Subject: Sewer inspection crawler with cable reel

Hello,

We sell drain survey equipment from a catalogue to contractors and council crews. They keep asking for one set that covers both street and trunk sewers. We want a tethered, wheeled camera crawler with a powered camera lift, and a motorised cable reel to feed it. We expect to sell 200 sets a year.

It must work in pipes from 300 to 2000 mm, changed over on site with hand tools. The camera should sit near the pipe's axis up to 800 mm, look square at the wall all the way round, and bring its own light. We need 100 m of reach along the pipe, 150 N of pull on wet concrete, and 15 m/min in pipes of 600 mm and up. The reel has to keep pace.

The crawler goes down the manhole on a rope and must turn, level, in a chamber 1 m across. It works under 10 m of water, to IP68. With the camera lowered it carries 40 kg. The cable joint must hold a 1470 N pull, for dragging out a stuck machine.

Two people load the van, so keep the crawler under 32 kg and the reel, with cable and battery, under 42 kg. Stowed, the reel gets 900 x 550 x 500 mm. The supply is 48 V, with an hour of driving away from the mains. If power fails, the cable must still wind in by hand. We need an emergency stop after which nothing restarts by itself.

Our console plugs into the reel with a keyed six-pin M16 x 1 connector carrying 12 V, bus and video. Our guide roller on the manhole's rim takes the cable level from the reel.

We machine and assemble in-house, and have regular suppliers for castings, sheet metal, welding, plastics, rubber, gears, springs, finishing and electronics.

Regards,
Product manager, survey equipment

# The design

**What the pipe and the cable ask for**

The 300 mm pipe sets the body's width, and the large pipes set the wheels. The tether weighs 8.4 kg over 120 m, and the crawler has to drag it. Three other loads matter: 40 kg on the lowered lift, 1470 N on the cable joint, and 1 bar of water on every seal.

**Two wheel sizes on one axle**

One wheel can't serve both ends of the range. A 230 mm tyre gives 68 mm under the body, but four of them make the crawler 374 mm wide, too wide for a 300 mm pipe. So each corner keeps a tapered wheel, 150 mm falling to 128, on its own bolt. An extender and a rim with the large tyre go on outside it, held by one more bolt that screws into the first one's head. For small pipes that outer bolt comes out and the inner wheel stays put. In a 300 mm pipe the small wheels then hold the camera about 1 mm above the pipe's centre.

**Getting torque to six wheels**

A motor at each wheel would need no gear train, but a suitable gearmotor is 130 mm long and the body is only 84 mm wide inside. Two 40 mm motors therefore lie lengthwise, side by side, and each turns its middle axle through a 16:32 bevel pair. Chains could link the axles, but each would need a tensioner and would go slack on reversing. Five spur gears a side do it instead. With module 1.5 and 50 teeth they are 75 mm on the pitch circle, so two pitches make the 150 mm axle spacing.

Each motor gives 9.5 N m through a 100:1 gearhead. Doubled by the bevels, less losses, that is 16.7 N m a side, or 2 x 16.7 / 0.115 = 290 N at the large tyres. The tyres slip first, at an estimated 200 N on dry concrete. At 25.4 N m peak, with one wheel taking everything, a tooth carries 25.4 / 0.0375 = 677 N, or about 122 MPa in bending.

The axles are 15 mm, in 420 stainless, hardened and ground under the seals. With 68 kg on two diagonal wheels, each carries 334 N at 81.5 mm from the outer bearing's middle: 27 N m, or 82 MPa. Where the 12 mm square enters the hub, 20.5 N m makes nearly 100 MPa.

**Keeping 10 m of water out**

The body is a tub milled from 6061 and nickel-plated, with a lid and two gear covers on O-rings. A casting would save chips, but 200 a year doesn't carry the tooling, and every seal face would be machined anyway. The body is charged to 0.8 bar of air. That lifts the lid with about 2.8 kN, or 80 N on each of 36 screws. Each axle has two pressure seals back to back, one against water and one against the air. The flats on the square shaft ends run out in 30 degree ramps, so the seal lips slide over them unhurt.

**Raising the camera from a flat stack**

Only 58 mm lies between the lid and the top of the roof plate over the lift. A telescopic mast with stages that short would need at least five moving stages for a 249 mm rise. A single swinging arm is simple, but tips the camera by 56 degrees. A parallelogram of 300 mm arms keeps it level and gives 300 x sin 56 = 249 mm.

A 1.2 N m gearmotor drives a single-start worm and a 40-tooth bronze wheel. After friction it gives 20 N m, enough for 67 N at the head with the arms level, which is the worst position. The head is estimated at 3 kg, and a 100 N gas spring helps. The worm's lead angle is 4.1 degrees, so it holds without a brake while friction stays above 0.07; creep under shaking is to be tested.

When lowered, the head rests on two rubber buffers. At mid-span the 40 kg load bends each upper arm with 15 N m, about 17 MPa, and most of it passes to the lid and not to the worm. The rope hooks onto a post on the lid, under a window in the roof, so lifting bypasses the arms too.

**Looking all round**

The camera's fork turns endlessly on a hollow spindle with a slip ring in its bore, and the pod tilts 135 degrees each way. Both use a 16 mm gearmotor of 0.45 N m and a 3:1 gear stage, for at least 1 N m. A horseshoe lamp with four power LEDs stands behind the camera, and a ring of six surrounds the lens.

**A tail that can be pulled**

The tether's aramid braid is splayed in resin behind a cone in the plug. At 1470 N the resin bears on about 198 mm², or 7.4 MPa. An M36 nut holds the plug, and four M4 screws hold its socket at 368 N each. A key lines up the contacts before they meet, and takes the tether's twist.

**A reel that keeps pace**

The drum is 200 mm wide and wound from 159 to 272 mm, which holds 120 m of 8 mm tether. A motor in line with the drum would put 180 mm outside the frame: with the crank on, about 580 mm against the 550 allowed. It lies inside the frame instead and drives by chain, 15:60. The drum turns at 35 rpm, which on the bare core is 35 x π x 0.1668 = 18.3 m/min, above the 16 at which the controller caps the crawler.

A second 15:60 chain turns a cross-grooved screw of 32 mm lead, so the carriage moves 8 mm a drum turn: one tether width. A lever frees the motor, and a push-on crank winds by hand.

The frame is two laser-cut 4.76 mm plates joined by sawn T-slot rails. This suits 200 a year, as it needs no tooling beyond drilling jigs.

**Power and leads**

Two 1.5 mm² cores over 120 m make a loop of 2.8 ohms. At 4.2 A the crawler sees 36 V, which costs speed but not torque. The camera's lead is coiled beside the gas spring and plugs in at both ends, so the head comes off with the body closed. The emergency stop drops three relays, for drum, tether and brake. They stay down until a separate reset button is pressed.

**Order of assembly and service**

Motors, axles and gears go into the tub first, and then the covers, which carry their own seals and bearings. The lift drive is built on the lid before the body is closed. Head, arms, roof and wheels follow. The reel is built on one side plate and closed with the other. Tether and slip ring meet in a joint on the drum's outside, so either can be changed with the drum in its frame.

**Check against the brief**

- Pipes of 300 to 2000 mm: met, with one bolt a corner to change over. Above about 880 mm the camera sits below the centre, by 0.58 m in the largest pipe.
- Camera near the axis up to 800 mm: met, with about 206 of the lift's 249 mm.
- Square view all round: met with the camera lowered, missed below with it raised. Rods that reached past the camera would cross the picture towards the lower sides, so the guard ends 45 mm behind the tilt axis, over 30 degrees off the picture's middle. That leaves 75 mm of the camera's nose bare, to be driven with care until bumpers for the fork's tips are worked out. The large tyres still show at a wide picture's rear edge, from about 20 degrees off its middle. The camera moves back as it rises: at 158 mm of lift the guard's bar comes straight below it. At full lift the camera stands 10 mm behind the body's front edge, so the body hides the floor straight below. Near full tilt the fork's shoulder enters the picture too. Will the buyer accept the floor of large pipes filmed with the camera lowered, as a longer head would weigh down the nose?
- Light in a 2000 mm pipe: to be tested.
- 15 m/min: met at light load, where the controller caps it at 16 for the reel's sake. At the drives' full rated torque it is to be tested: the current always runs through the whole tether, wound or not, and with gearheads of 126:1 the voltage left would give 13.6 at best. Those of 100:1 give 13.6 x 1.26 = 17.1 m/min at best, and still pull 290 N.
- Reel keeping pace: met, by 18.3 / 16 = 1.14 on the bare core. Without the controller's cap the crawler could run at 18.1 x 1.26 = 22.8 m/min and leave the reel behind.
- 100 m reach: met where reel and pipe are no more than 17 m of cable apart. About 117 m is usable, as five turns stay on the drum. Even at a friction of 1, 100 m drags with only 69 N on a straight run.
- 150 N pull: met by the drives; grip on wet concrete is to be tested. It needs a friction of 150 / (24 x 9.81) = 0.64, where rubber usually finds 0.45 to 0.75. Ballast towards the 32 kg limit would cut that to about 0.48.
- 40 kg: met at rest, with 17 MPa in the arms and 100 in the axles, where 6061 yields at 276 and even soft 420 at 345. The axles' fatigue at the square's notch is to be worked out.
- 1470 N: met by the screws, which yield above 1800 N each; the braid's hold in the resin is to be tested.
- 10 m and IP68: to be tested. The camera has a single seal at each turning joint and no air charge, so it is the likelier leak.
- Turning in a 1 m chamber: met by size once it stands on its wheels. The crawler is 750 x 374 mm, 838 mm corner to corner. Missed on the rope: it doesn't hang level, so it can't turn there before it is down.
- Mass: estimates run from 24 to 28 kg for the crawler and 35 to 38 kg for the reel. Both are inside the limits, to be weighed, but the reel at 38 kg by under a tenth, so only the scales can show it; the 1.5 kg charger can come off.
- Reel size: met, about 784 x 466 x 454 mm with the crank on.
- One hour at 48 V: met. 10 Ah at 7.2 A, with drives and drum at rated load, lasts 1.4 h.
- Hand winding: missed as yet. The crank winds the tether in with the motor freed, but it isn't fit for release without the ratchet and the crank's switch named below.
- Emergency stop: met by the separate reset. Console socket: met, keyed M16 x 1 with six pins. Level cable exit: met, 5 mm above the front roller.
- 200 sets a year: not shown until the milling hours are worked out; no dedicated casting tools are needed.

Some trade-offs remain. The hook stands 37 mm behind the middle axle and the head's weight lies well ahead of it, so the crawler hangs nose down and must be guided by hand. The camera's bare nose can then touch the chamber's floor first, as the guard ends behind it. The hook post and its roof window must move forward over the centre of gravity, to be found by weighing, so that it hangs level; the camera lead's coil must then make room, and perhaps the roof tie and the gas spring. The drives have no brake, so it can creep on a slope. Each needs a spring-applied one, for which the tub must make room: only 8 mm is free behind the motor. The crank has no ratchet and must come off before the motor runs. The drum needs a ratchet that is engaged for hand winding only, and a switch must hold its motor's relay open while the crank is on, and after that until the reset button is pressed. Where the ratchet's wheel and pawl can sit, and how the switch feels a crank that turns, has still to be worked out. A tether pulled steeply down over the front roller would bind the carriage, so the guide roller is always needed.

The model that follows doesn't yet have the moved hook post, the drives' brakes, the fork's bumpers, the ratchet or the crank's switch. Each of them holds up its release, and so does the buyer's answer about the floor.

design.py (build123d, millimetres) builds the pieces and their assembly, and ends with product, the parts list, where each made piece names the folder of its shop programs. Its other words: bodies: what moves as one, the first standing still; joins: how the copies of a body hold; joints: a tree, each at 0 in the pose drawn; stops: copies that meet at the end of a range; loops: pins that close a linkage; couples: gears, screws, belts and cables; rolls: how it runs on the floor; springs: their two ends; cables: drawn only; order: each copy with the way it comes from, and how far; show: about six seconds of the product at work; along: threaded on before the wire is fixed; yearly: how many are made in a year; spec: the ratings, loads, sizes and flows of such a product; drives: what moves each axis; tools: tool points with their payload. Part 1 of 6:

FILE: design.py
"""Tethered sewer inspection crawler with a camera lift, and its motorised cable reel."""

import math
from functools import cache

from build123d import *


FORE, AFT, NEAR, FAR, DOWN, UP = (-1, 0, 0), (1, 0, 0), (0, -1, 0), (0, 1, 0), (0, 0, -1), (0, 0, 1)
SIDES = (-1, 1)
CUT = Mode.SUBTRACT

# Standard sizes
PITCH = {2: 0.4, 2.5: 0.45, 3: 0.5, 4: 0.7, 5: 0.8, 6: 1, 8: 1.25, 10: 1.5, 12: 1.5, 16: 1.5, 20: 1.5, 36: 1.5}
CLEAR = {2: 2.4, 2.5: 2.9, 3: 3.4, 4: 4.5, 5: 5.5, 6: 6.6, 8: 9}
CAP_HEAD = {2: (3.8, 1.5), 2.5: (4.5, 2), 3: (5.5, 2.5), 4: (7, 3), 5: (8.5, 4), 6: (10, 5), 8: (13, 6)}  # ISO 4762: head, key
LOW_KEY = {2: 1.3, 3: 2, 4: 2.5, 5: 3, 6: 4, 8: 5}  # ISO 7380 and ISO 10642
BEARINGS = {608: (8, 22, 7), 6001: (12, 28, 8), 6002: (15, 32, 9), 6005: (25, 47, 12), 6801: (12, 21, 5), 6804: (20, 32, 7)}
SEATS = {number: round(size[1] - 0.02, 2) for number, size in BEARINGS.items()}  # for a pressed outer ring
CIRCLIPS = {8: (7.6, 0.8), 12: (11.5, 1), 16: (15.2, 1), 17: (16.2, 1)}  # DIN 471: groove, thickness
GROOVES = {2: (2.6, 1.55), 1.5: (2, 1.15)}  # for an O-ring's cord: width, depth
KEYS = {8: (7, 4, 3.3)}  # DIN 6885 by width: height, depth in the shaft, depth in the hub
LEAD_IN = 0.4
RAMP, RAMP_SEAT = 30, 1.5  # a seal's lead-in at the end of a square's flats: its angle, and how far it reaches into the hub
SLIP = 0.06  # play of a square or hexagon drive
JOURNAL = 0.008  # a shaft's oversize under a pressed inner ring
DOWEL_SEATS, DOWEL_PLAY = {3: 2.98, 4: 3.98, 6: 5.98, 12: 11.97}, 0.02
NEEDLE_BEARING, NEEDLE_SEAT = (16, 22, 12), 21.97  # HK1612

# Crawler: x runs to the tail from the middle axle, z up from the axles' plane
TYRE_D, TYRE_W, TYRE_Y, TYRE_WALL, BEAD_GRIP = 230, 76, 149, 5, 1
TREAD_ROWS, TREAD_DEPTH, TREAD_GAP, TREAD_RIBS = 44, 5, 4.5, (-24, -8, 8, 24)
AXLE_PITCH = 150
AXLES = (-AXLE_PITCH, 0, AXLE_PITCH)
IDLERS = (-AXLE_PITCH / 2, AXLE_PITCH / 2)

# Body
TUB_FRONT, TUB_REAR, TUB_Y, TUB_Z = -196, 214, 52, 47
TUB_WALL, TUB_R, FRONT_FLOOR, REAR_FLOOR, PLINTH_Z, PLINTH = 10, 10, -42, -37, -29, (-50, -8)
LID_T = 5
LID_TOP = TUB_Z + LID_T
LID_SCREWS = [(x, s * 48.5, LID_TOP) for s in SIDES for x in range(-183, 202, 24)] + [(TUB_FRONT + 3.5, 0, LID_TOP), (TUB_REAR - 3.5, 0, LID_TOP)]
VALVE_AT = (197, 0, LID_TOP)
COVER_Y, COVER_CHAMFER, COVER_SINK = 67, 8, 5
BOSS_D, BOSS_Y, GEAR_ROOM_Y, GEAR_ROOM_R, CUSP_R = 40, 85, 63, 40.5, 11
COVER_HOLES = [(x, s * 35) for s in SIDES for x in (-186, -112.5, -37.5, 37.5, 112.5, 186)]
DOWEL, COVER_DOWELS, BRACKET_DOWELS = (6, 12), [(s * 121, -40) for s in SIDES], [(-37, s * 30, PLINTH_Z) for s in SIDES]
BAIL_HOLES = [(-186, 35), (-112.5, 35)]
BAIL_T, BAIL_W = 4.76, 9
BAIL_LINE = [(-186, 28), (-186, 104, 58), (-106, 104, 17), (-113.5, 28)]
BOARD_Z, MAIN_BOARD_X, MAIN_BOARD, MAIN_BOARD_HOLES = REAR_FLOOR + 15, 112, (140, 72), (130, 48)
MAIN_PLUGS = {"tether": (62, 0), "left": (-55, -24), "lift": (-62, 0), "right": (-55, 24), "head": (-6, 31), "limits": (26, -32)}

# Wheel drives
AXLE_D, AXLE_SQUARE, COLLAR_D, COLLAR_HEX, COLLAR_END, SEAL_15 = 15, 12, 19.4, 17, GEAR_ROOM_Y - 0.05, (15, 25, 6)
GRIT_LIP = BOSS_Y - GEAR_ROOM_Y - BEARINGS[6002][2] - 2 * SEAL_15[2]
GEAR_M, GEAR_Z, GEAR_Y0, GEAR_Y1, GEAR_HOLES = 1.5, 50, 53.5, 62.5, (23, 16, 6)  # holes: circle's radius, size, number
IDLER_PIN, IDLER_BUSH = (12, 20), (12, 16, 10)
GEAR_HUB, GEAR_SLIP = 24, 0.1  # the hexagon has room to warp in hardening
BEVEL_M, PINION_Z, BEVEL_Z, BEVEL_FACE, BEVEL_Y0, BEVEL_Y1 = 1.5, 16, 32, 9, 28, 41.5
MOTOR_Y, MOTOR_X, BRACKET_T, BRACKET_TOP, FOOT_END, FOOT_Y, FOOT_T = 20.5, -48, 22, 22, -10, 12, 8
BRACKET_SCREWS, MOTOR_SCREW_SINK = [(-39, 0, BRACKET_TOP), (-17, 0, PLINTH_Z + FOOT_T)], 4.2
PINION_BACK, PINION_SCREW_X, NEEDLE_X = -45.5, -41.5, -38.2

# Gearmotors: diameter, gearhead, whole length, boss and its height, shaft and its length, bolt circle, thread, its depth, holes
DRIVE_MOTOR = (40, 58, 130, 22, 2, 10, 27, 32, 4, 8, 4)
LIFT_MOTOR = (36, 39.5, 110.5, 22, 2.5, 8, 20, 28, 3, 7, 4)
HEAD_MOTOR = (16, 17, 34, 5, 1, 3, 12, 11, 2, 4, 2)
PAN_MOTOR = HEAD_MOTOR[:6] + (6.5,) + HEAD_MOTOR[7:]
DRUM_MOTOR = (62, 76, 180, 32, 2, 12, 22, 48, 5, 10, 4)
CLUTCH_Z, CLUTCH_STUB, CLUTCH_LEVER = -35, 8, 36  # the free-spool lever on its gearhead

# Wheels
WHEEL_Y0, WHEEL_Y1, WEB_Y0, WEB_Y1, HUB_WALL = 73, 109, 86, 96, 4
MIDDLE_WHEEL = (76, 118, 94, 18, 54)  # hub, tyre inside, tyre outside, lugs, floor of the dish
INNER_WHEEL, INNER_HOLES = (110, 150, 128, 24, 100), (34, 24, 6)  # holes: circle's radius, size, number
CORNER_END, EXTENDER_D, EXTENDER_SQUARE = 108, 38, 20
HUB_WASHER, HUB_BOLT = (8.4, 19, 4), (8, 13, 18, 16)  # bolt: thread, across flats, height of the tapped head, length
RIM_D, RIM_LIP, RIM_WALL, RIM_Y0, RIM_Y1, LIP_T = 114.3, 124, 3, 114, 183, 4  # bead seats of a 4.5 inch rim
WELL_D, WELL_Y0, WELL_Y1 = 94, 131, 147
RIM_HUB_Y0, RIM_HUB_Y1, RIM_HUB_D, SPOKES, SPOKE_W, WINDOW_R = 153, 163, 38, 8, 4, 5
RIM_WINDOW_R = RIM_D / 2 - RIM_WALL - 0.5
VALVE_R, VALVE_HOLE, VALVE_WASHER, VALVE_SEAT = WELL_D / 2 - RIM_WALL - 0.5, 8.3, (8, 12, 3), 2.6
FRONT_SPIN = 3 * 360 / GEAR_Z

# Lift
ARM_L, LIFT_RANGE, ARM_Y0, ARM_Y1 = 300, 56, 38, 46
LOW_PIVOT, TOP_PIVOT = (140, 66), (170, 94)
LOW_HEAD, TOP_HEAD = (LOW_PIVOT[0] - ARM_L, LOW_PIVOT[1]), (TOP_PIVOT[0] - ARM_L, TOP_PIVOT[1])
LOW_ARM_H, LOW_ARM_EYE, TOP_ARM_H, ARM_SLOT = 20, 24, 26, 7
ARM_HEEL = (19, 25)  # where the raised lower arm lands on the lid, behind its pivot
LOW_ARM_SLOTS, TOP_ARM_SLOTS = [(-135, -20), (0, 115)], [(-80, -2), (55, 145)]
ROOF_Z, ROOF_T, ROOF_FRONT, ROOF_SEAM, ROOF_REAR = TOP_PIVOT[1] + TOP_ARM_H / 2, 3.04, -180, 24, 183
ROOF_WINDOW = (50, 19)  # its rear edge, half its width
ROOF_SCREWS, ROOF_EDGE, ROOF_HOLES = (-173, -118, -46, 32, 154), 1, [((-158, -31), 7), ((17, 6), 4)]
ROOF_TIE, ROOF_TIE_AT, ROOF_TIE_Y = (12.7, 15.875), (14, 96), 28  # flat bar 1/2 x 5/8; its end screws; its top screws
HOOK_AT, HOOK_PIN, HOOK_R, HOOK_GAP, HOOK_FLOOR = (37, 94), (12, 32), 12, 20, 70
HOOK_SCREWS = [(HOOK_AT[0], s * 6.5) for s in SIDES]
SPRING_PIN_D = 7.938  # bright bar 5/16
PIN_D, PIN_HEAD, PIN_THREAD, LIFT_BUSH = 10, (18, 4), 11, (10, 12, 9, 18)
BASE_Y, BASE_FRONT, BASE_TOP, BASE_NOSE = 36.9, 84, 105, 78
LUG_Y0, LUG_Y1, LUG_R, GAS_SCREW = -20.5, -8.5, 9, (8, 10, 6, 11)
GAS_Y = LUG_Y0 - GAS_SCREW[1] / 2
GAS_LOW, GAS_TOP, GAS_TUBE, GAS_ROD, GAS_EYE = (72, 62), (-96, 94), (15, 130), (6, 128), (14, 8, 6)
WORM_M, WORM_WHEEL_Z, WORM_D, WORM_L, WORM_WHEEL_W, WORM_HUB = 1.5, 40, 21, 28, 10, (26, 15.6)
WORM_Z = LOW_PIVOT[1] - (WORM_M * WORM_WHEEL_Z + WORM_D) / 2
WORM_HELIX, WORM_WHEEL_D, WORM_PLAY = math.degrees(math.atan(WORM_M / WORM_D)), 64, 0.2
LIMIT_R, LIMIT_MAGNET, LIMIT_SENSOR, LIMIT_GAP = 23.5, (4, 2), (4, 25), 1.5
WORM_X0, WORM_X1, WORM_Y, WORM_BOTTOM, WORM_FLOOR, WORM_ROOM, WORM_SCREW_X = 107, 173, 28, 8, 10.5, (117, 161, 14), 120
LIFT_PLATE_T, SHAFT_BUSH, WHEEL_SLOT_Y, LIFT_SEAL_Y = 5, (15, 21, 15), 8, BASE_Y - SEAL_15[2] - 0.5
LIFT_PLATE_SCREWS = [(s * 23, WORM_Z + k * 12) for s in SIDES for k in SIDES]
BASE_SCREWS = [(x, s * 21.5) for x in (124, 156) for s in SIDES]
LEAD_X, LEAD_Y, LEAD_Z, WIRE_BUSH = 97, 20, 65, (10, 12, 15)  # the camera lead's way through the base
FILL_SEAL, LEAD_COIL = (8.7, 14, 1), (15, 99, 39, 5)  # coil: radius, from, to along the gas spring, turns
LEAD_COIL_Y, LEAD_SOCKET_Y = 12, 25
LEAD_SOCKET, LEAD_PLUG = (16, 10, 20, 4), (12, 8, 15, 38)  # M12 to IEC 61076-2-101: thread, its length, size across, height
BUFFERS = [(-170, s * 29, LID_TOP) for s in SIDES]

# Head carrier and lamp
CAMERA_Z = 41
CARRIER_FRONT, CARRIER_WALL, CARRIER_BOTTOM, CARRIER_GAP, CARRIER_SOCKET_Z = -200, 18, 55, 21, 80
CARRIER_SCREWS = [(s * 15, z) for s in SIDES for z in (68, 86)]
LAMP_FACE, LAMP_BEZEL_T, LAMP_ARCH, LAMP_EDGE = -215, 4, 46.5, 2
LAMP_REBATE = (3, 24)  # depth, height: the head swings back as it rises past the lid's edge
LAMP_LINE = [(33, 115, 14), (62, 80, 14), (62, 20, 10), (53, 0, 3)]  # the far half
LED_R, LED_ANGLES, LED_SLOT, LED_END, LED_DEPTH = 56, (-65, -24, 24, 65), 10, 69, 6
LAMP_GLASS = (12, 2)
LAMP_LENS, LAMP_BOARD_T = (9.9, 6.8), 0.8
LAMP_SCREW_R, LAMP_SCREW_ANGLES = 67.5, (-42, 0, 42)
LAMP_SCREWS = [(LAMP_SCREW_R * math.sin(math.radians(a)), CAMERA_Z + LAMP_SCREW_R * math.cos(math.radians(a))) for a in LAMP_SCREW_ANGLES] + [(s * 54, 34) for s in SIDES]
LAMP_CHANNEL, LAMP_WELL = (62, 99, 7, 10), (54, 9)  # from, to, half its width, depth; diameter, depth
LAMP_BOARD_ANGLES = (-45, 45)
HEAD_JOINT = (11, 4.5, 68, 78)  # in the channel: width, thickness, from, to

# Camera: z from its axis
NECK_X, FORK_REAR, FORK_FACE, FORK_TIP, TILT_X = -220, -224, -282.5, -348, -318
FORK_Y, FORK_Z, FORK_GAP, CAP_Y, CAP_Z, CAP_CHAMFER, TIP_R = 38, 33, 25, 28, 44, 9.5, 13
FINS, FIN_GAP, FIN_DEPTH, SHOULDER_R = (-15, -7.5, 0, 7.5, 15), 4, 3, 5
FORK_ROOM = (30, 26, 14, -280.5)  # half width, half height, corner, floor
CAP_ROOM = (-334.5, -232, 16.5, 7.5)  # from, to, half its width, depth
CAP_SCREWS, CAP_SEAT = [(x, s * 23) for x in (-327, -298, -232) for s in SIDES], 2.5
NECK_SCREWS = [(s * 29.5, k * 25.5) for s in SIDES for k in SIDES]
SPINDLE_FLANGE, SPINDLE_BORE, SPINDLE_HEX, SPINDLE_END, SEAL_22 = 78, 12.6, 17, -246.5, (22, 28, 4)
SPINDLE_SCREWS, PAN_RING = [(s * 32.5, k * 12) for s in SIDES for k in SIDES], (12.5, 20, 5)  # slip ring: diameter, length, rotor
PAN_BEARINGS, PAN_GEAR_X, PAN_PLATE_X, PAN_PLATE_T, NECK_BOSS = (-225, -232), -239.5, -244, 1.9, 38
HEAD_M, HEAD_GEAR_Z, HEAD_PINION_Z, HEAD_GEAR_W, PINION_PLAY = 0.5, 60, 20, 4, 0.03
PAN_Y = HEAD_M * (HEAD_GEAR_Z + HEAD_PINION_Z) / 2
PAN_PLATE, PAN_SCREWS = (12.5, 27.5, 18), [(PAN_Y, s * 13.5) for s in SIDES]
TILT_IDLER_X = TILT_X + HEAD_M * HEAD_GEAR_Z
TILT_MOTOR_X, TILT_GEAR_Z, TILT_HUB_Z = TILT_IDLER_X + PAN_Y, 34, 40.2
TRUNNION_SEAT, TRUNNION_HEX, TRUNNION_BORE, TRUNNION_FLATS = 10, 10, 6, (10.4, 1.5)  # flats: across, depth in the pod
TRUNNION_RING, TRUNNION_GLAND = (9.8, 1.5), 12.5  # a turning O-ring, squeezed by 10%
TILT_RANGE, TILT_PIN, TILT_PIN_R, TILT_LUG = 135, (3, 6), 11, (35, 8.6, 38.4)  # lug: half angle, inner radius, face
HEAD_BOARD_X, HEAD_BOARD, HEAD_BOARD_HOLES, HEAD_WIRE_X = -279, (56, 29), (50, 23), -241
HEAD_PLUGS = {"supply": (23.5, -1.5), "pan": (12, -8.8), "tilt": (23.5, 8.8), "pod": (-23.5, 1)}  # side entry
POD_Y, POD_Z, POD_X, POD_R, POD_SEAM, POD_BEVEL, POD_DIMPLE = 30, 24.5, 26, 16, -18, 7, (18, 1)
POD_ROOM = (21, 18.5, 5, 19)  # half width, half height, corner, floor
POD_SCREWS = [(s * 24, k * 21) for s in SIDES for k in SIDES]
POD_GLASS = (36, 34, 6, 2)
POD_SPIGOT = (1.2, 0.05)  # the bezel's pilot in the pod: length, play a side
ZOOM, ZOOM_LENS, ZOOM_SCREWS, ZOOM_EAR = (32, -12), (22, -22), [(s * 18.5, 0) for s in SIDES], 1.5
RING_BOARD, RING_T, RING_X = (39, 34, 23), 1, -22
LENS_COLLAR = (18, 22, 2.5)  # keeps the ring's light out of the lens

# Guard and tail
GUARD_D, GUARD_X, GUARD_Y, GUARD_Z, GUARD_R = 6.35, -270, 58, -22.5, 22  # it ends behind the camera's picture, and a key passes over and under its bar
GUARD_PLATE, GUARD_SCREWS = (67, -41, -3, 4.76), [(s * 34, z) for s in SIDES for z in (-12, -33)]
TAIL_FLANGE, TAIL_D, TAIL_BORE, TAIL_THREAD_X, TAIL_X = (58, 5), 36, 24, 264, 280
TAIL_SCREWS = [(s * 17, k * 17) for s in SIDES for k in SIDES]
NUT_D, NUT_X0, NUT_X1, SLEEVE_D, SLEEVE_X0, SLEEVE_X1, SLEEVE_COLLAR = 41, 266, 289, 32, 248, 335, (34, 4)
NUT_GRIP, NUT_SCALLOPS = (48, 14), (55, 12, 8)  # scallops: circle, size, number
TAIL_KEY, TAIL_KEY_X, TAIL_KEY_R = (3, 8), 256, 10.5
SPRING_D, SPRING_WIRE, SPRING_X0, SPRING_X1 = 26, 3, 323, 402
INSERT_D, INSERT_L, TETHER_D = 20, 16, 8
INSERT_GAP, CONTACTS, CONTACT_PIN, SOLDER_CUP = 0.5, (11, 6), (1.5, 7), (2.6, 5)  # contacts: circle, number
POTTING_D, POTTING_X0, POTTING_X1, TETHER_HOLE = 18, 288, 317, 8.5

# Reel: x across, y to the rear, z up from the floor
REEL_AT, REEL_YAW = (-624, 640, 0), 12
REEL_X, PLATE_T = 141, 4.76
PLATE_X = REEL_X + PLATE_T
PLATE_LINE = [(-280, 428, 6), (270, 428, 10), (280, 394, 10), (342, 180, 20), (342, 95, 6), (180, 95, 10), (104, 26, 10), (-178, 26, 10), (-250, 95, 10),
              (-320, 95, 6), (-322, 226, 8), (-279, 230, 6), (-281, 335, 8), (-328, 335, 8), (-329, 368, 8)]
PLATE_WINDOWS = [[(-46, 364, 6), (100, 364, 8), (84, 267, 8), (36, 251, 8), (-46, 318, 8)],
                 [(123, 231, 6), (245, 272, 8), (265, 180, 8), (180, 177, 8), (145, 155, 8), (116, 180, 6)],
                 [(-44, 169, 8), (28, 191, 8), (59, 141, 8), (49, 84, 8), (-44, 84, 8)]]
HAND_HOLE, HAND_HOLE_W, LATCH_SLOT, SPARE_SLOT_Y, EARTH_AT = [(-230, 355), (-232, 335), (-238, 316)], 45, (42, 10), -225, (304, 138)
BATTERY_AT, BATTERY, STRAP_W, STRAP_T, STRAP_FOOT = (-138, 140), (76, 180, 45, 160), 36, 1.9, 34  # width, height, from x, to x
STRAP_HOLE, STRAP_HOOK, STRAP_TOE, STRAP_KNOB = 61, -64, 7.6, (28, 10)  # from the battery's middle: the knob, and the outside of the hooked leg
TRAY_T, TRAY_PLAY, TRAY_FLANGE, TRAY_LIP, TRAY_RELIEF, TRAY_SCREWS = 1.9, 0.4, 17, 13, 16, (98, 128)
RAIL, CASTOR_H, CASTOR_X, CASTOR_Y, CASTOR_HOLES = 20, 100, 99, (-279, 299), (51.5, 61.5)
CASTOR_D, CASTOR_W, CASTOR_TRAIL, CASTOR_SWIVEL = 75, 25, 30, (90, 90, -90, -90)
CASTOR_PLATE_T, RAIL_WASHER = 2.5, (5.3, 15, 1)
PEDAL_AT, PEDAL_TIP, PEDAL_T = (-45, -20), -90, 3
CASTOR_RAILS = [(y + s * CASTOR_HOLES[1] / 2, CASTOR_H + RAIL / 2) for y in CASTOR_Y for s in SIDES]
RAILS, TOP_RAIL = CASTOR_RAILS + [(-35, 40)], (-55, 406)
RAIL_SCREWS = RAILS + [(TOP_RAIL[0], TOP_RAIL[1] + s * RAIL / 2) for s in SIDES]
FRONT_AT, FRONT_W, FRONT_T, FRONT_SLOPE, FRONT_SCREWS = (-300.5, 393.5), 72, 7.94, 51, 54
GUIDE_AT, GUIDE_D, PIVOT_AT, PIVOT_D, STOP = (-121, 392), 12.7, (254, 412), 15.875, (16, 18, 30)
PEG_AT, PEG = (-292, 353), (16, 50)
HANDLE_D, HANDLE_WALL, HANDLE_X, HANDLE_L, HANDLE_TAIL, HANDLE_DROP, HANDLE_R, HANDLE_SLOPE, HANDLE_FOLD = 19.05, 2.4, 126.2, 595, 18, 30, 40, 6, 186.8
LUG_T, LUG_W, LUG_HEEL, LUG_DROP = 4.76, 30, 50, 42
HANGER_D, HANGER_R, HANGER_LINE = 4, 8, [(0, 170), (42, 170), (42, 120), (72, 120), (72, 440), (42, 440), (42, 390), (0, 390)]
DRUM_AT, DRUM_X, CORE_D, CORE_WALL, FLANGE_D, FLANGE_T, WOUND_D = (74, 215), 100, 158.75, 3, 320, 3.04, 272
TIE_D, DRUM_SHAFT_D, DRUM_HUB, HUB_PCD, HOUSING_D, HOUSING_PCD, DRUM_KEY = 12.7, 25, (68, 6, 40), 54, 74, 61, (115, 20)
TIE_R, TIE_ANGLES, CORE_SCREW_X = (CORE_D - 2 * CORE_WALL - TIE_D) / 2, range(45, 360, 90), 70
FLANGE_WINDOW, FLANGE_WINDOWS = ((92, 15), (148, 19), 8), 6  # radius and half angle inside and outside, corner
CLAMP_R, CLAMP, CLAMP_SCREWS, CLAMP_BITE = 110, (28, 24, 12), 18, 0.8
JOINT_R, JOINT, JOINT_TIE, JOINT_TIE_V = 150, (23, 80), (4.8, 1.3), 15
DRUM_BORE, DRUM_LEAD_X, DRUM_LEAD_HOLE, DRIVE_HEX, SPROCKET_L = 12, -112, 10, 19, 14
CHAIN_PITCH, ROLLER_D, CHAIN_H, SMALL_Z, LARGE_Z, CHAIN_SLACK = 8, 5, 7.1, 15, 60, 0.3  # ISO 606 05B
DRIVE_CHAIN, WIND_CHAIN = (104, 186.5, -154), (106, 154, -168)  # links, direction from the drum, x
SHOE, SHOE_HEAD, SHOE_T, SHOE_POST_L = (20, 77), (44, 12, 40), 12, 15  # stem: width, length; head: width, height, crown
SHOE_SCREWS, SHOE_TRAVEL, SHOE_SHARE = (14, 30), 40, 0.42  # behind its crown; its place along the run, from the far sprocket
SHAFT_END, CRANK_X, CRANK_T, CRANK_L, CRANK_ANGLE, GRIP = -178.5, 170, 6.35, 150, 210, (22, 80)
SOCKET_D, SOCKET_X, SOCKET_PLAY = 30, 150, 0.25
CRANK_RING, CRANK_RING_X, CRANK_OFF = (16, 2), 162, 60
SCREW_D, SCREW_JOURNAL, SCREW_LEAD, SCREW_GROOVE, WIND_STROKE, WIND_BUSH = 28, 22, 32, (4, 3), 192, (25, 32, 1)
RETURN_Z, RETURN_RAMP, RETURN_PIN, RETURN_PIN_Z, BUSH_PRESS = 90, 25, (4, 28), 130, 0.04
SCREW_COVER = (35, 3)
CARRIAGE_NEAR_X, CARRIAGE_X, CHEEK_T, CARRIAGE, PAWL_CAP = -14, 20, 3.04, (25, -19, 36), (24, 28)  # block: half length, bottom, top
CHEEK_SCREWS, PAWL_TOP, CARRIAGE_BUSH = [(s * 19, 18) for s in SIDES], 48, (32, 10)
PAWL_D, PAWL_STEM, PAWL_TONGUE, PAWL_SADDLE = 18, 12, (3.2, 30), (11.4, 14)  # tongue: thickness, radius of its flanks; saddle: crown, radius
TABLE_Z, TABLE_T, TABLE_SCREWS = 274, 10, (-293, -280)
TABLE_REAR = -273
UPRIGHT, UPRIGHT_AT, UPRIGHT_KNOB, FRONT_ROLLER, FRONT_ROLLER_Y = (48, 44), (30, -330), (26, 14), (34, 76), -378
PINCH_AT, PINCH, METER_AT, METER, ROLLER_PIN = [(-283, 326), (-120, 326)], (34, 39), (-245, 276), (50, 20), 6
PRESSURE_ROLLER, PRESSURE_ARM, PRESSURE_RANGE = (24, 20), 41, (-9.5, 11.2)
PRESSURE_SPRING, PRESSURE_SPRING_Z, SPRING_SEAT = (10, 1, 20.5, 34), 31, (10.5, 3)  # outside, wire, fitted and free length: 15 N on the tether
CHEEK_LINE = [(-98, 398, 14), (-128, 418, 14), (-196, 366, 10), (-298, 342, 8), (-300, 283.5, 2), (-315, 283.5, 2), (-315, TABLE_Z, 0.8), (-345, TABLE_Z, 1), (-345, 266, 4), (-318, 254, 15), (-228, 254, 15),
              (-150, 300, 15), (-108, 314, 10)]  # its nose reaches under the table and carries it
GUIDE_SLEEVE = (20, 16)
ENCODER, ENCODER_PCD, METER_HUB, METER_SCREW_X = (30, 20), 22, (15, 17.5), 14
HOOD_T, BEND_R, POST_L, HOOD_GAP, HOOD_FOAM = 1.52, 2, 60, 2, (6, 3)
HOOD_X = -PLATE_X - POST_L - HOOD_T
HOOD_LINE = [(-214, 426), (256, 426), (322, 232), (190, 122), (-180, 122), (-228, 170), (-266, 366)]
HOOD_POSTS = [*[(y, 413) for y in (236, 94, -44, -200)], (-250, 358), (-222, 256), (-180, 145), (175, 146), (292, 240)]
REEL_BOARD_AT, REEL_BOARD, REEL_BOARD_HOLES = (180, 335), (116, 96), (108, 88)
SLIP_RING, SLIP_RING_STUB, SLIP_RING_SCREWS = (26, 21.5), DRUM_BORE + 0.12, [(0, s * 9) for s in SIDES]
TORQUE_ARM, ARM_POST_L = (95, 12, 1.9), 55  # length, width, thickness
REEL_PLUGS = {"battery": (-20, 39), "motor": (-9.5, -3), "brake": (-26, -22), "encoder": (-10, -26), "tether": (-30, 19), "stop": (49, 16), "reset": (52, 26), "console": (38, 41)}
CHARGER, CHARGER_FINS, CHARGER_GRIP = (-20, 132, 250, 296, 128, 266), (8, 4, 6), (32, 120, 292, 3.6)  # x, y, z from and to; pitch, gap, depth; from, to, height, wire
CHARGER_FEET, CHARGER_FOOT = [(x, CASTOR_RAILS[-1][0]) for x in (10, CASTOR_X)], (20, 5)
GROMMETS, GROMMET_D, PANEL_HOLE, PANEL_SPOTS = [(-112, 194), (-138, 190)], 16, 16.2, (0.25, 0.5, 0.8)  # reset button, stop button and console socket along the hood's rear face
ENCODER_GLAND, ENCODER_COIL = (-205, 243), (12, 10, -94, 8)  # coil: radius, from x, to x, turns
HOOD_EARTH = (0.5, 0)  # share of its length, and side: the middle of the top


# ---- Sketches and features that many pieces share

def at(point, way=UP, spin=0):
    """A place whose z runs along way."""
    return Plane(point, x_dir=FAR if way[0] else AFT, z_dir=way).location * Rot(0, 0, spin)


def polar(radius, angle):
    return radius * math.cos(math.radians(angle)), radius * math.sin(math.radians(angle))


def circle_of(diameter, count, first=45):
    return [polar(diameter / 2, first + k * 360 / count) for k in range(count)]


def grid_of(size, centre=(0, 0)):
    return [(centre[0] + s * size[0] / 2, centre[1] + k * size[1] / 2) for s in SIDES for k in SIDES]


def on_x(x, spots, lift=0):
    return [(x, y, z + lift) for y, z in spots]


def on_y(y, spots):
    return [(x, y, z) for x, z in spots]


def on_z(z, spots):
    return [(x, y, z) for x, y in spots]


def outline(points):
    """A closed outline through (u, v) or (u, v, corner radius)."""
    turn = sum(p[0] * q[1] - q[0] * p[1] for p, q in zip(points, [*points[1:], points[0]]))
    with BuildSketch() as sketch:
        Polygon(*[p[:2] for p in (points if turn > 0 else points[::-1])], align=None)
        for u, v, radius in (p for p in points if len(p) > 2 and p[2]):
            fillet(sketch.vertices().sort_by_distance((u, v, 0))[0], radius)
    return sketch.sketch


def oblong(u0, u1, v0, v1, radius=0):
    return outline([(u0, v0, radius), (u1, v0, radius), (u1, v1, radius), (u0, v1, radius)])


def mirrored(half):
    return [*half, *[(-p[0], *p[1:]) for p in half[::-1]]]


def discs(spots, diameter):
    with BuildSketch() as sketch:
        with Locations(*spots):
            Circle(diameter / 2)
    return sketch.sketch


def slot(start, end, width):
    with BuildSketch() as sketch:
        SlotCenterPoint((Vector(start) + Vector(end)) / 2, end, width)
    return sketch.sketch


def flats(across, sides):
    """A square or hexagon with a flat toward +v."""
    return outline(circle_of(across / math.cos(math.pi / sides), sides, 90 + 180 / sides))


def pad(sketch, axis, start, end, mode=Mode.ADD):
    """Extrudes a sketch between two places along an axis; it is drawn in (y, z), (x, z) or (x, y)."""
    plane, way = {"x": (Plane.YZ, AFT), "y": (Plane.XZ, FAR), "z": (Plane.XY, UP)}[axis]
    extrude(Pos(Vector(way) * min(start, end)) * plane.location * sketch, abs(end - start), dir=way, mode=mode)


def corners(profile):
    """(radius, z) of a turned section that is given as (diameter, z) or (diameter, z, chamfer)."""
    points, out = [Vector(p[0] / 2, p[1]) for p in profile], []
    for k, (point, given) in enumerate(zip(points, profile)):
        near = (points[k - 1], points[(k + 1) % len(points)])
        out += [point + (q - point).normalized() * given[2] for q in near] if len(given) > 2 else [point]
    return [(p.X, p.Y) for p in out]


def turned(profile):
    with BuildPart() as part:
        revolve(Plane.XZ * outline(corners(profile)), Axis.Z)
    return part.part


def ring(inside, outside, z0, z1, edge=0):
    return [(d, z, edge) if edge and d else (d, z) for d, z in ((inside, z0), (outside, z0), (outside, z1), (inside, z1))]


def holes(points, way, profile):
    """Holes of one section, given as (diameter, depth), in the face that looks along way."""
    tool = turned([(0, 0), *[(d, -depth) for d, depth in profile], *([(0, -profile[-1][1])] if profile[-1][0] else [])])
    with Locations(*[at(p, way) for p in points]):
        add(tool, mode=CUT)


def drilled(points, way, diameter, depth):
    holes(points, way, [(diameter, 0), (diameter, depth)])


def seated(points, way, *steps):
    """A stepped bore with a lead-in: (diameter, depth) from the mouth inward."""
    mouth = [(steps[0][0] + 2 * LEAD_IN, 0), (steps[0][0], LEAD_IN), steps[0]]
    holes(points, way, mouth + [p for a, b in zip(steps, steps[1:]) for p in ((b[0], a[1]), b)])


def dowel_holes(points, way, diameter, depth):
    """Blind reamed holes with a lead-in, and room under the pin."""
    holes(points, way, [(diameter + 2 * LEAD_IN, 0), (diameter, LEAD_IN), (diameter, depth + 0.7), (0, depth + 0.7 + diameter / 2 / math.tan(math.radians(70)))])


def core(thread):
    return round(thread - PITCH[thread] + 0.01, 2 if thread < 4 else 1) if thread > 3 else thread - PITCH[thread]


def pilot(thread, depth):
    return round(depth + 1.5 * PITCH[thread] + 0.2, 1)


def tapped(points, way, thread, depth):
    """Blind tapped holes, with the tap drill's room under the thread."""
    drill, deep = core(thread), pilot(thread, depth)
    holes(points, way, [(thread, 0), (thread, depth), (drill, depth), (drill, deep), (0, deep + drill / 2 / math.tan(math.radians(70)))])


def countersunk(points, way, thread, depth):
    head = 2.24 * thread + 0.1
    holes(points, way, [(head, 0), (CLEAR[thread], (head - CLEAR[thread]) / 2), (CLEAR[thread], depth)])


def counterbored(points, way, thread, sink, depth):
    head = CAP_HEAD[thread][0] + (0.5 if thread < 3 else 1)
    holes(points, way, [(head, 0), (head, sink), (CLEAR[thread], sink), (CLEAR[thread], depth)])


def groove(line, cord, axis, face, way):
    """An O-ring's groove along line(grow), in the face that looks along way (1 or -1)."""
    width, depth = GROOVES[cord]
    pad(line(width / 2) - line(-width / 2), axis, face, face - way * depth, CUT)


def cord_ring(line, cord):
    """The O-ring in such a groove: the face is z = 0 and the groove lies under it."""
    path = Pos(0, 0, -GROOVES[cord][1] / 2) * line(0).face().outer_wire()
    with BuildPart() as part:
        with BuildSketch(Plane(path @ 0, z_dir=path % 0)):
            Circle(cord / 2)
        sweep(path=path)
    return part.part


def clip_groove(size, z, way):
    """Section points of a circlip's groove whose loaded flank is at z."""
    root, thick = CIRCLIPS[size]
    far = z + way * max(thick + 0.1, 1.1)
    return [(size, z), (root, z), (root, far), (size, far)]


def keyway(bore, width):
    return oblong(0, bore / 2 + KEYS[width][2], -width / 2, width / 2)


def key_seat(diameter, width, z, length):
    pad(slot((0, z - (length - width) / 2), (0, z + (length - width) / 2), width), "x", diameter / 2 - KEYS[width][1], diameter, CUT)


def milled_end(across, sides, z0, z1):
    pad(discs([(0, 0)], 3 * across) - flats(across, sides), "z", z0, z1, CUT)


def ramp_length():
    return (AXLE_D - AXLE_SQUARE) / 2 / math.tan(math.radians(RAMP))


def seal_tip(end):
    """Section points of the lead-in at the end of a shaft that passes through seals."""
    return [(AXLE_D, end - 1.4), (AXLE_D - 2.8 * math.tan(math.radians(RAMP)), end), (0, end)]


def ramped_square(face, end):
    """A square from a hub's face to the shaft's end. Its flats run out in polished ramps, which lift the seals' lips and seat the hub."""
    top = face + math.copysign(RAMP_SEAT, face)
    foot = top - math.copysign(ramp_length(), face)
    with BuildPart(mode=Mode.PRIVATE) as flat:
        pad(outline([(AXLE_D / 2, foot), (AXLE_D, foot), (AXLE_D, end), (AXLE_SQUARE / 2, end), (AXLE_SQUARE / 2, top)]), "y", -AXLE_D, AXLE_D)
    with PolarLocations(0, 4):
        add(flat.part, mode=CUT)


def ramp_seat(point, way):
    """The chamfer round a square hole that bears on such ramps."""
    flare = RAMP_SEAT * math.tan(math.radians(RAMP))
    mouth, throat = (oblong(-half, half, -half, half, half - AXLE_SQUARE / 2 + RAMP_SEAT) for half in (AXLE_SQUARE / 2 + flare, AXLE_SQUARE / 2))
    loft([at(point, way) * mouth, at(point, way) * Pos(0, 0, -RAMP_SEAT) * throat], ruled=True, mode=CUT)


def flank(module, teeth, backlash):
    """(radius, half angle) up an involute tooth of 20 degrees."""
    pitch, pressure = module * teeth / 2, math.radians(20)
    base, root, tip = pitch * math.cos(pressure), pitch - 1.25 * module, pitch + module
    involute = lambda a: math.tan(a) - a
    half = lambda r: math.degrees((math.pi * module - 2 * backlash) / 4 / pitch + involute(pressure) - involute(math.acos(min(base / r, 1))))
    return [(r, half(r)) for r in (root, (max(root, base) + tip) / 2, tip)] if root > base - 0.3 * module else [(r, half(r)) for r in (root, base, pitch, tip)]


@cache
def spur_teeth(module, teeth, backlash):
    """A gear's outline, with a tooth on +u; its edges are joined all at once, which is quicker than one by one."""
    side, edges = flank(module, teeth, backlash), []
    for k in range(teeth):
        rise, fall = ([polar(r, k * 360 / teeth + s * a) for r, a in side] for s in SIDES)
        for points in (rise, fall):
            edges.append(Edge.make_three_point_arc(*points[-3:]))
            if len(points) > 3:
                edges.append(Edge.make_line(*points[:2]))
        edges.append(Edge.make_line(rise[-1], fall[-1]))
        edges.append(Edge.make_line(fall[0], polar(side[0][0], (k + 1) * 360 / teeth - side[0][1])))
    with BuildSketch() as sketch:
        with BuildLine():
            add(edges)
        make_face()
    return sketch.sketch


def helical_groove(section, lead, z0, turns, left=False):
    """One solid for each turn of a groove that starts on +x at z0; section: (radius, z) about its middle."""
    with BuildPart() as turn:
        sweep(Plane.XZ * outline(section), Edge.make_helix(lead, lead, section[0][0], lefthand=left), is_frenet=True)
    return [Pos(0, 0, z0 + k * lead) * turn.part for k in range(turns)]


# ---- Standard parts and bought units

def screw(thread, length, head, key, deep):
    tip = min(0.12 * thread, 0.6)
    with BuildPart() as part:
        add(turned([(0, -length), (thread, -length, tip), *head, (0, head[-1][1])]))
        pad(flats(key, 6), "z", head[-1][1] - deep, head[-1][1], CUT)
    return part.part


@cache
def cap_screw(thread, length):
    head, key = CAP_HEAD[thread]
    return screw(thread, length, [(thread, 0), (head, 0), (head, thread, 0.1 * thread)], key, 0.55 * thread)


@cache
def button_screw(thread, length):
    head, high = {3: 5.7, 4: 7.6, 5: 9.5, 6: 10.5, 8: 14}[thread], 0.55 * thread
    return screw(thread, length, [(thread, 0), (head, 0), (head, 0.15 * high), (0.9 * head, 0.4 * high), (1.2 * LOW_KEY[thread], high)], LOW_KEY[thread], 0.6 * high)


@cache
def sunk_screw(thread, length):
    return screw(thread, length, [(thread, -0.62 * thread), (2.24 * thread, 0)], LOW_KEY[thread], 0.4 * thread)


@cache
def set_screw(thread, length):
    return screw(thread, length, [(thread, 0)], thread / 2, min(thread / 2, length / 2))


@cache
def shoulder_screw(shoulder, length, thread, reach):  # ISO 7379
    return screw(thread, reach, [(thread, 0), (shoulder, 0), (shoulder, length), (13, length), (13, length + 5.5, 0.6)], shoulder / 2, 3.3)


@cache
def sleeve(inside, outside, length):
    return turned(ring(inside, outside, 0, length))


@cache
def dowel(diameter, length):
    return turned(ring(0, diameter, 0, length, 0.1 * diameter))


@cache
def flanged_bush(bore, outside, length, flange, thick=1):
    return turned([(bore + 0.06, thick - length), (outside, thick - length, 0.4), (outside, 0), (flange, 0), (flange, thick), (bore + 0.06, thick)])


@cache
def inner_ring(number):
    bore, outside, width = BEARINGS[number]
    return sleeve(bore, bore + 0.32 * (outside - bore), width)


@cache
def outer_ring(number):
    bore, outside, width = BEARINGS[number]
    shield, land = bore + 0.32 * (outside - bore) + 0.2, outside - 0.32 * (outside - bore)
    return turned([(shield, 0.3), (land, 0.3), (land, 0), (outside, 0), (outside, width), (land, width), (land, width - 0.3), (shield, width - 0.3)])


@cache
def needle_cup():
    bore, outside, width = NEEDLE_BEARING
    return turned([(bore + 0.8, 0), (outside, 0, 0.6), (outside, width, 0.6), (bore + 0.8, width), (bore + 0.8, width - 1), (outside - 2, width - 1), (outside - 2, 1), (bore + 0.8, 1)])


@cache
def needle_cage():
    bore, outside, width = NEEDLE_BEARING
    return turned(ring(bore + 0.02, outside - 2.02, 1.1, width - 1.1))


@cache
def lip_seal(shaft, outside, width):
    """For pressure: the lip is short, and the case reaches down behind it."""
    section = [(0.93, 0), (1, 0.1), (1, 0.9), (0.93, 1), (0.74, 1), (0.74, 0.35), (0.42, 0.35), (0.42, 0.75), (0.25, 0.75), (0, 0.56), (0.14, 0.3), (0.14, 0)]
    return turned([(shaft + a * (outside - shaft), b * width) for a, b in section])


@cache
def o_ring(bore, cord):
    with BuildPart() as part:
        Torus((bore + cord) / 2, cord / 2)
    return part.part


@cache
def circlip(size):
    root, thick = CIRCLIPS[size]
    with BuildPart() as part:
        add(sleeve(root, root + 2 * (1 + 0.12 * size), thick))
        pad(discs([(root / 2 + 1.6, s * 2) for s in SIDES], 3.1), "z", 0, thick)
        pad(oblong(0, size, -0.4, 0.4), "z", 0, thick, CUT)
        drilled([(root / 2 + 1.6, s * 2, thick) for s in SIDES], UP, 1.3, thick)
    return part.part


@cache
def parallel_key(width, length):
    """Lies on its seat's floor at x = 0."""
    with BuildPart() as part:
        pad(slot((0, (width - length) / 2), (0, (length - width) / 2), width), "x", 0, KEYS[width][0])
    return part.part


@cache
def hex_piece(across, length, bore):
    with BuildPart() as part:
        pad(flats(across, 6) - discs([(0, 0)], bore), "z", 0, length)
    return part.part


@cache
def standoff(thread, across, length, stud):
    with BuildPart() as part:
        pad(flats(across, 6), "z", 0, length)
        pad(discs([(0, 0)], thread), "z", -stud, 0)
        drilled([(0, 0, length)], UP, thread, min(length - 1.5, 12))
    return part.part


@cache
def cable_gland():
    with BuildPart() as part:
        add(turned([(6.5, -8), (12, -8), (12, 5.5), (15, 5.5), (15, 17), (12, 22), (6.5, 22)]))
        for z0, z1 in ((0, 3.5), (7, 16)):
            pad(flats(15.1, 6) - discs([(0, 0)], 8), "z", z0, z1)
    return part.part


def make_lead_socket():
    """M12 panel socket with flying leads; it seals under its hexagon."""
    size, length, across, high = LEAD_SOCKET
    with BuildPart() as part:
        add(turned([(0, -length), (size, -length, 0.8), (size, 0), (0, 0)]))
        pad(flats(across, 6), "z", 0, high)
        drilled([(0, 0, high)], UP, LEAD_PLUG[0], LEAD_PLUG[1] + 1)
    return part.part


def make_lead_plug():
    size, length, grip, high = LEAD_PLUG
    return turned([(0, -length), (size, -length, 0.5), (size, 0), (grip, 0, 0.5), (grip, 11), (grip - 2, 11), (grip - 2, high - 10), (8, high), (0, high)])


def make_head_joint():
    width, thick, z0, z1 = HEAD_JOINT
    floor = CARRIER_FRONT - LAMP_CHANNEL[3]
    with BuildPart() as part:
        pad(oblong(-width / 2, width / 2, z0, z1, 0.5), "x", floor, floor + thick)
    return part.part


def valve_cap(start):
    return [(8, start), (9.6, start), (9.6, start + 11, 1), (0, start + 11)]


def make_fill_valve():
    """Valve 8V1 with its cap."""
    with BuildPart() as part:
        add(turned([(0, -6), (8, -6), *valve_cap(9)]))
        pad(flats(14, 6), "z", 0, 4)
    return part.part


def make_tyre_valve():
    """Valve 8V1 with an elbow, clamped in by a nut."""
    with BuildPart() as part:
        add(turned([(0, -11), (8, -11), (8, 0), (12, 0), (12, 12, 1), (0, 12)]))
        add(at((0, 0, 6), NEAR) * turned([(0, 0), (8, 0), *valve_cap(11)]))
    return part.part


def motor_holes(motor):
    return circle_of(motor[7], motor[10], 45 if motor[10] == 4 else 90)


@cache
def motor_case(motor):
    """The gearhead's face lies on z = 0."""
    diameter, gearhead, length, boss, high, shaft, _, _, thread, deep, _ = motor
    with BuildPart() as part:
        add(turned([(0, -length), (diameter - 0.6, -length, 0.05 * diameter), (diameter - 0.6, -gearhead), (diameter, -gearhead), (diameter, 0, 0.3), (boss, 0), (boss, high), (0, high)]))
        drilled([(0, 0, high)], UP, shaft + 0.06, high + 2 * shaft)
        drilled(on_z(0, motor_holes(motor)), UP, thread, deep)
    return part.part


def d_shape(shaft, play=0):
    return discs([(0, 0)], shaft + play) - oblong(shaft / 2 - (1 if shaft > 4 else 0.5) + play / 2, shaft, -shaft, shaft)


@cache
def motor_shaft(motor):
    shaft, length = motor[5:7]
    with BuildPart() as part:
        pad(discs([(0, 0)], shaft), "z", 0.1 - 2 * shaft, motor[4] + 0.5)
        pad(d_shape(shaft), "z", motor[4] + 0.5, length)
    return part.part


def bevel_gear(teeth, mate, front, back, hub):
    """Straight bevel gear: its cone's apex is the origin, and its hub ends at z = -back."""
    cone, reach = math.atan2(teeth, mate), BEVEL_M * math.hypot(teeth, mate) / 2
    toe, spur = 1 - BEVEL_FACE / reach, teeth / math.cos(cone)
    spot = lambda over, f=1: (2 * f * (reach * math.sin(cone) + over * math.cos(cone)), -f * (reach * math.cos(cone) - over * math.sin(cone)))
    side = [(spot(r - BEVEL_M * spur / 2), a / math.cos(cone)) for r, a in flank(BEVEL_M, spur, 0.16)]
    star = [polar(d / 2 / -z, k * 360 / teeth + s * a) for k in range(teeth) for s in SIDES for (d, z), a in side[::-s]]
    tip, root = 0.98 * BEVEL_M, -1.6 * BEVEL_M
    with BuildPart() as part:
        loft([Pos(0, 0, -z) * outline([(u * z, v * z) for u, v in star]) for z in (2, back + 1)], ruled=True)
        add(turned([(0, -front), (spot(root, toe)[0], -front), spot(tip, toe), spot(tip), spot(root), (hub, spot(root)[1]), (hub, -back), (0, -back)]), mode=Mode.INTERSECT)
    return part.part


def make_bevel_pinion():
    """Its hub stops against the end of the shaft's flat, which sets the mounting distance."""
    with BuildPart() as part:
        add(Rot(0, 0, 180 / PINION_Z) * bevel_gear(PINION_Z, BEVEL_Z, 16.7, -PINION_BACK, NEEDLE_BEARING[0]))
        pad(d_shape(DRIVE_MOTOR[5], 0.03), "z", PINION_BACK, 0, CUT)
        drilled([(10, 0, PINION_SCREW_X)], AFT, 4, 7)
    return part.part


def make_bevel_wheel():
    with BuildPart() as part:
        add(bevel_gear(BEVEL_Z, PINION_Z, 9.4, BEVEL_Y1 - MOTOR_Y, 20))
        pad(discs([(0, 0)], 20), "z", -10, MOTOR_Y - BEVEL_Y0)
        pad(flats(AXLE_SQUARE + SLIP, 4), "z", -TUB_Y, 0, CUT)
    return part.part


def make_large_tyre():
    """Tubeless, with a block tread."""
    half, top, bead, seat = TYRE_W / 2, TYRE_D / 2, RIM_Y1 - LIP_T - TYRE_Y, (RIM_D - BEAD_GRIP) / 2
    outside = [(seat, bead), (RIM_LIP / 2 + 0.5, bead), (top - 42, half, 14), (top - 5, half, 15), (top, 12, 30)]
    inside = [(top - TREAD_DEPTH - TYRE_WALL, 10), (top - 6 - TREAD_DEPTH - TYRE_WALL, half - 2 * TYRE_WALL, 8), (top - 41, half - TYRE_WALL, 8), (seat + 8, bead - 7), (seat, bead - 7)]
    both = lambda side: [(p[0], -p[1], *p[2:]) for p in side[::-1]]
    floor = [(top - 24, half + 2), (top - 22, half - 2), (top - 5 - TREAD_DEPTH - 2, half - 8), (top - TREAD_DEPTH, 12)]
    lanes = list(zip((-half - 2, *TREAD_RIBS), (*TREAD_RIBS, half + 2)))
    band = outline([*floor, *both(floor), (top + 2, -half - 2), (top + 2, half + 2)])
    with BuildPart() as part:
        revolve(Plane.XZ * outline([*outside, *both(outside), *both(inside)[::-1], *inside]), Axis.Z)
        for z in TREAD_RIBS:
            revolve(Plane.XZ * (band & oblong(0, 2 * top, z - 1.5, z + 1.5)), Axis.Z, mode=CUT)
        gaps = [Solid.extrude((Pos(0, -TREAD_GAP / 2) * Plane.XZ.location * (band & oblong(0, 2 * top, *lane))).face(), (0, TREAD_GAP, 0)) for lane in lanes]
        add([Rot(0, 0, (k + j % 2 / 2) * 360 / TREAD_ROWS) * gap for k in range(TREAD_ROWS) for j, gap in enumerate(gaps)], mode=CUT)
    return part.part


def gas_eye():
    eye, pin, thick = GAS_EYE
    with BuildPart() as part:
        pad(discs([(0, 0)], eye) + oblong(0, 17, -4.5, 4.5) - discs([(0, 0)], pin + 0.1), "y", -thick / 2, thick / 2)
    return part.part


def make_gas_spring_tube():
    with BuildPart() as part:
        add(gas_eye())
        add(at((16, 0, 0), AFT) * turned([(0, 0), (GAS_TUBE[0], 0, 2), (*GAS_TUBE, 1), (GAS_ROD[0] + 0.1, GAS_TUBE[1]), (GAS_ROD[0] + 0.1, 5), (0, 5)]))
    return part.part


def make_gas_spring_rod():
    with BuildPart() as part:
        add(gas_eye())
        pad(discs([(0, 0)], GAS_ROD[0]), "x", 16, 16 + GAS_ROD[1])
    return part.part

def make_zoom_module():
    size, front = ZOOM
    with BuildPart() as part:
        pad(oblong(-size / 2, size / 2, -size / 2, size / 2, 1), "x", front, POD_ROOM[3])
        add(at((0, 0, 0), FORE) * turned([(0, -front), (ZOOM_LENS[0], -front), (ZOOM_LENS[0], -ZOOM_LENS[1], 0.5), (17, -ZOOM_LENS[1]), (12, -ZOOM_LENS[1] - 2), (0, -ZOOM_LENS[1] - 1)]))
        pad(slot(*ZOOM_SCREWS, 4.6) - discs(ZOOM_SCREWS, 2.2), "x", POD_ROOM[3] - ZOOM_EAR, POD_ROOM[3])
    return part.part


def make_lamp_lens():
    """A collimator, which stands on the board round its LED."""
    diameter, high = LAMP_LENS
    return turned([(5.2, 0), (7, 0), (diameter, high - 1.5), (diameter, high), (0, high), (0, 2.6), (5.2, 2.6)])


def make_pod_glass():
    width, high, corner, thick = POD_GLASS
    with BuildPart() as part:
        pad(oblong(-width / 2, width / 2, -high / 2, high / 2, corner), "x", -POD_X, thick - POD_X)
    return part.part


def make_socket_insert():
    with BuildPart() as part:
        add(dowel(INSERT_D - SLIP, INSERT_L))
        pad(discs(circle_of(*CONTACTS), CONTACT_PIN[0]), "z", INSERT_L, INSERT_L + CONTACT_PIN[1])
    return part.part


def make_plug_insert():
    with BuildPart() as part:
        add(dowel(INSERT_D - SLIP, INSERT_L))
        drilled(on_z(0, circle_of(*CONTACTS)), DOWN, *CONTACT_PIN)
        pad(discs(circle_of(*CONTACTS), SOLDER_CUP[0]), "z", INSERT_L, INSERT_L + SOLDER_CUP[1])
    return part.part


def slip_ring_stator(diameter, length, stub):
    return turned([(0, 0), (diameter, 0, 0.4), (diameter, length), (stub + 0.1, length), (stub + 0.1, length - 2), (stub + 3.1, length - 2), (stub + 3.1, length - 8), (0, length - 8)])


def slip_ring_rotor(length, stub, reach):
    return turned([(0, length - 7.9), (stub + 3, length - 7.9), (stub + 3, length - 2.1), (stub, length - 2.1), (stub, length + reach, 0.4), (0, length + reach)])


def wire_bush(wall):
    bore, hole, flange = WIRE_BUSH
    return flanged_bush(bore, hole - SLIP, wall + 1, flange)


def make_buffer():
    return turned([(0, -3), (8.4, -3), (10, 0), (0, 0)])


def circuit_board(shape, spots, hole, thick=1.6):
    with BuildPart() as part:
        pad(shape - discs(spots, hole), "z", 0, thick)
    return part.part


# ---- Body

def tub_room(grow=0, front=TUB_FRONT + TUB_WALL, rear=TUB_REAR - TUB_WALL):
    return oblong(front - grow, rear + grow, TUB_WALL - TUB_Y - grow, TUB_Y - TUB_WALL + grow, TUB_R + grow)


def lid_line(grow):
    return tub_room(2.3 + grow)


def gear_room(grow=0):
    with BuildSketch() as sketch:
        with Locations(*[(x, 0) for x in AXLES + IDLERS]):
            Circle(GEAR_ROOM_R + grow)
        fillet([v for v in sketch.vertices() if abs(v.Y) > 1], CUSP_R - grow)
    return sketch.sketch


def cover_line(grow):
    return gear_room(2.5 + grow)


def tail_line(grow):
    return discs([(0, 0)], TAIL_BORE + 7 + 2 * grow)


def make_body_tub():
    _, outside, width = BEARINGS[6002]
    with BuildPart() as part:
        pad(oblong(TUB_FRONT, TUB_REAR, -TUB_Y, TUB_Y), "z", -TUB_Z, TUB_Z)
        pad(tub_room(), "z", PLINTH_Z, TUB_Z, CUT)
        pad(tub_room(rear=PLINTH[0]), "z", FRONT_FLOOR, PLINTH_Z, CUT)
        pad(tub_room(front=PLINTH[1]), "z", REAR_FLOOR, PLINTH_Z, CUT)
        groove(lid_line, 2, "z", TUB_Z, 1)
        tapped([(x, y, TUB_Z) for x, y, _ in LID_SCREWS], UP, 3, 6.5)
        tapped([(x, y, PLINTH_Z) for x, y, _ in BRACKET_SCREWS], UP, 5, 10)
        dowel_holes(BRACKET_DOWELS, UP, DOWEL_SEATS[DOWEL[0]], DOWEL[1] / 2)
        tapped(on_z(REAR_FLOOR, grid_of(MAIN_BOARD_HOLES, (MAIN_BOARD_X, 0))), UP, 3, 7)
        for s in SIDES:
            seated([(x, s * TUB_Y, 0) for x in AXLES], (0, s, 0), (SEATS[6002], width), (outside - 4, TUB_WALL))  # bearing 6002
            seated([(x, s * TUB_Y, 0) for x in IDLERS], (0, s, 0), (DOWEL_SEATS[IDLER_PIN[0]], TUB_WALL))
            tapped(on_y(s * TUB_Y, COVER_HOLES), (0, s, 0), 4, 7.2)
            dowel_holes(on_y(s * TUB_Y, COVER_DOWELS), (0, s, 0), DOWEL_SEATS[DOWEL[0]], DOWEL[1] / 2)
        seated([(TUB_REAR, 0, 0)], AFT, (TAIL_BORE, TUB_WALL))
        groove(tail_line, 2, "x", TUB_REAR, 1)
        tapped(on_x(TUB_REAR, TAIL_SCREWS), AFT, 4, 6.5)
        tapped(on_x(TUB_FRONT, GUARD_SCREWS), FORE, 4, 6.5)
    return part.part


def base_line(grow):
    return oblong(BASE_FRONT + 4 - grow, TOP_PIVOT[0] + 7 + grow, 5 - BASE_Y - grow, BASE_Y - 5 + grow, 8 + grow)
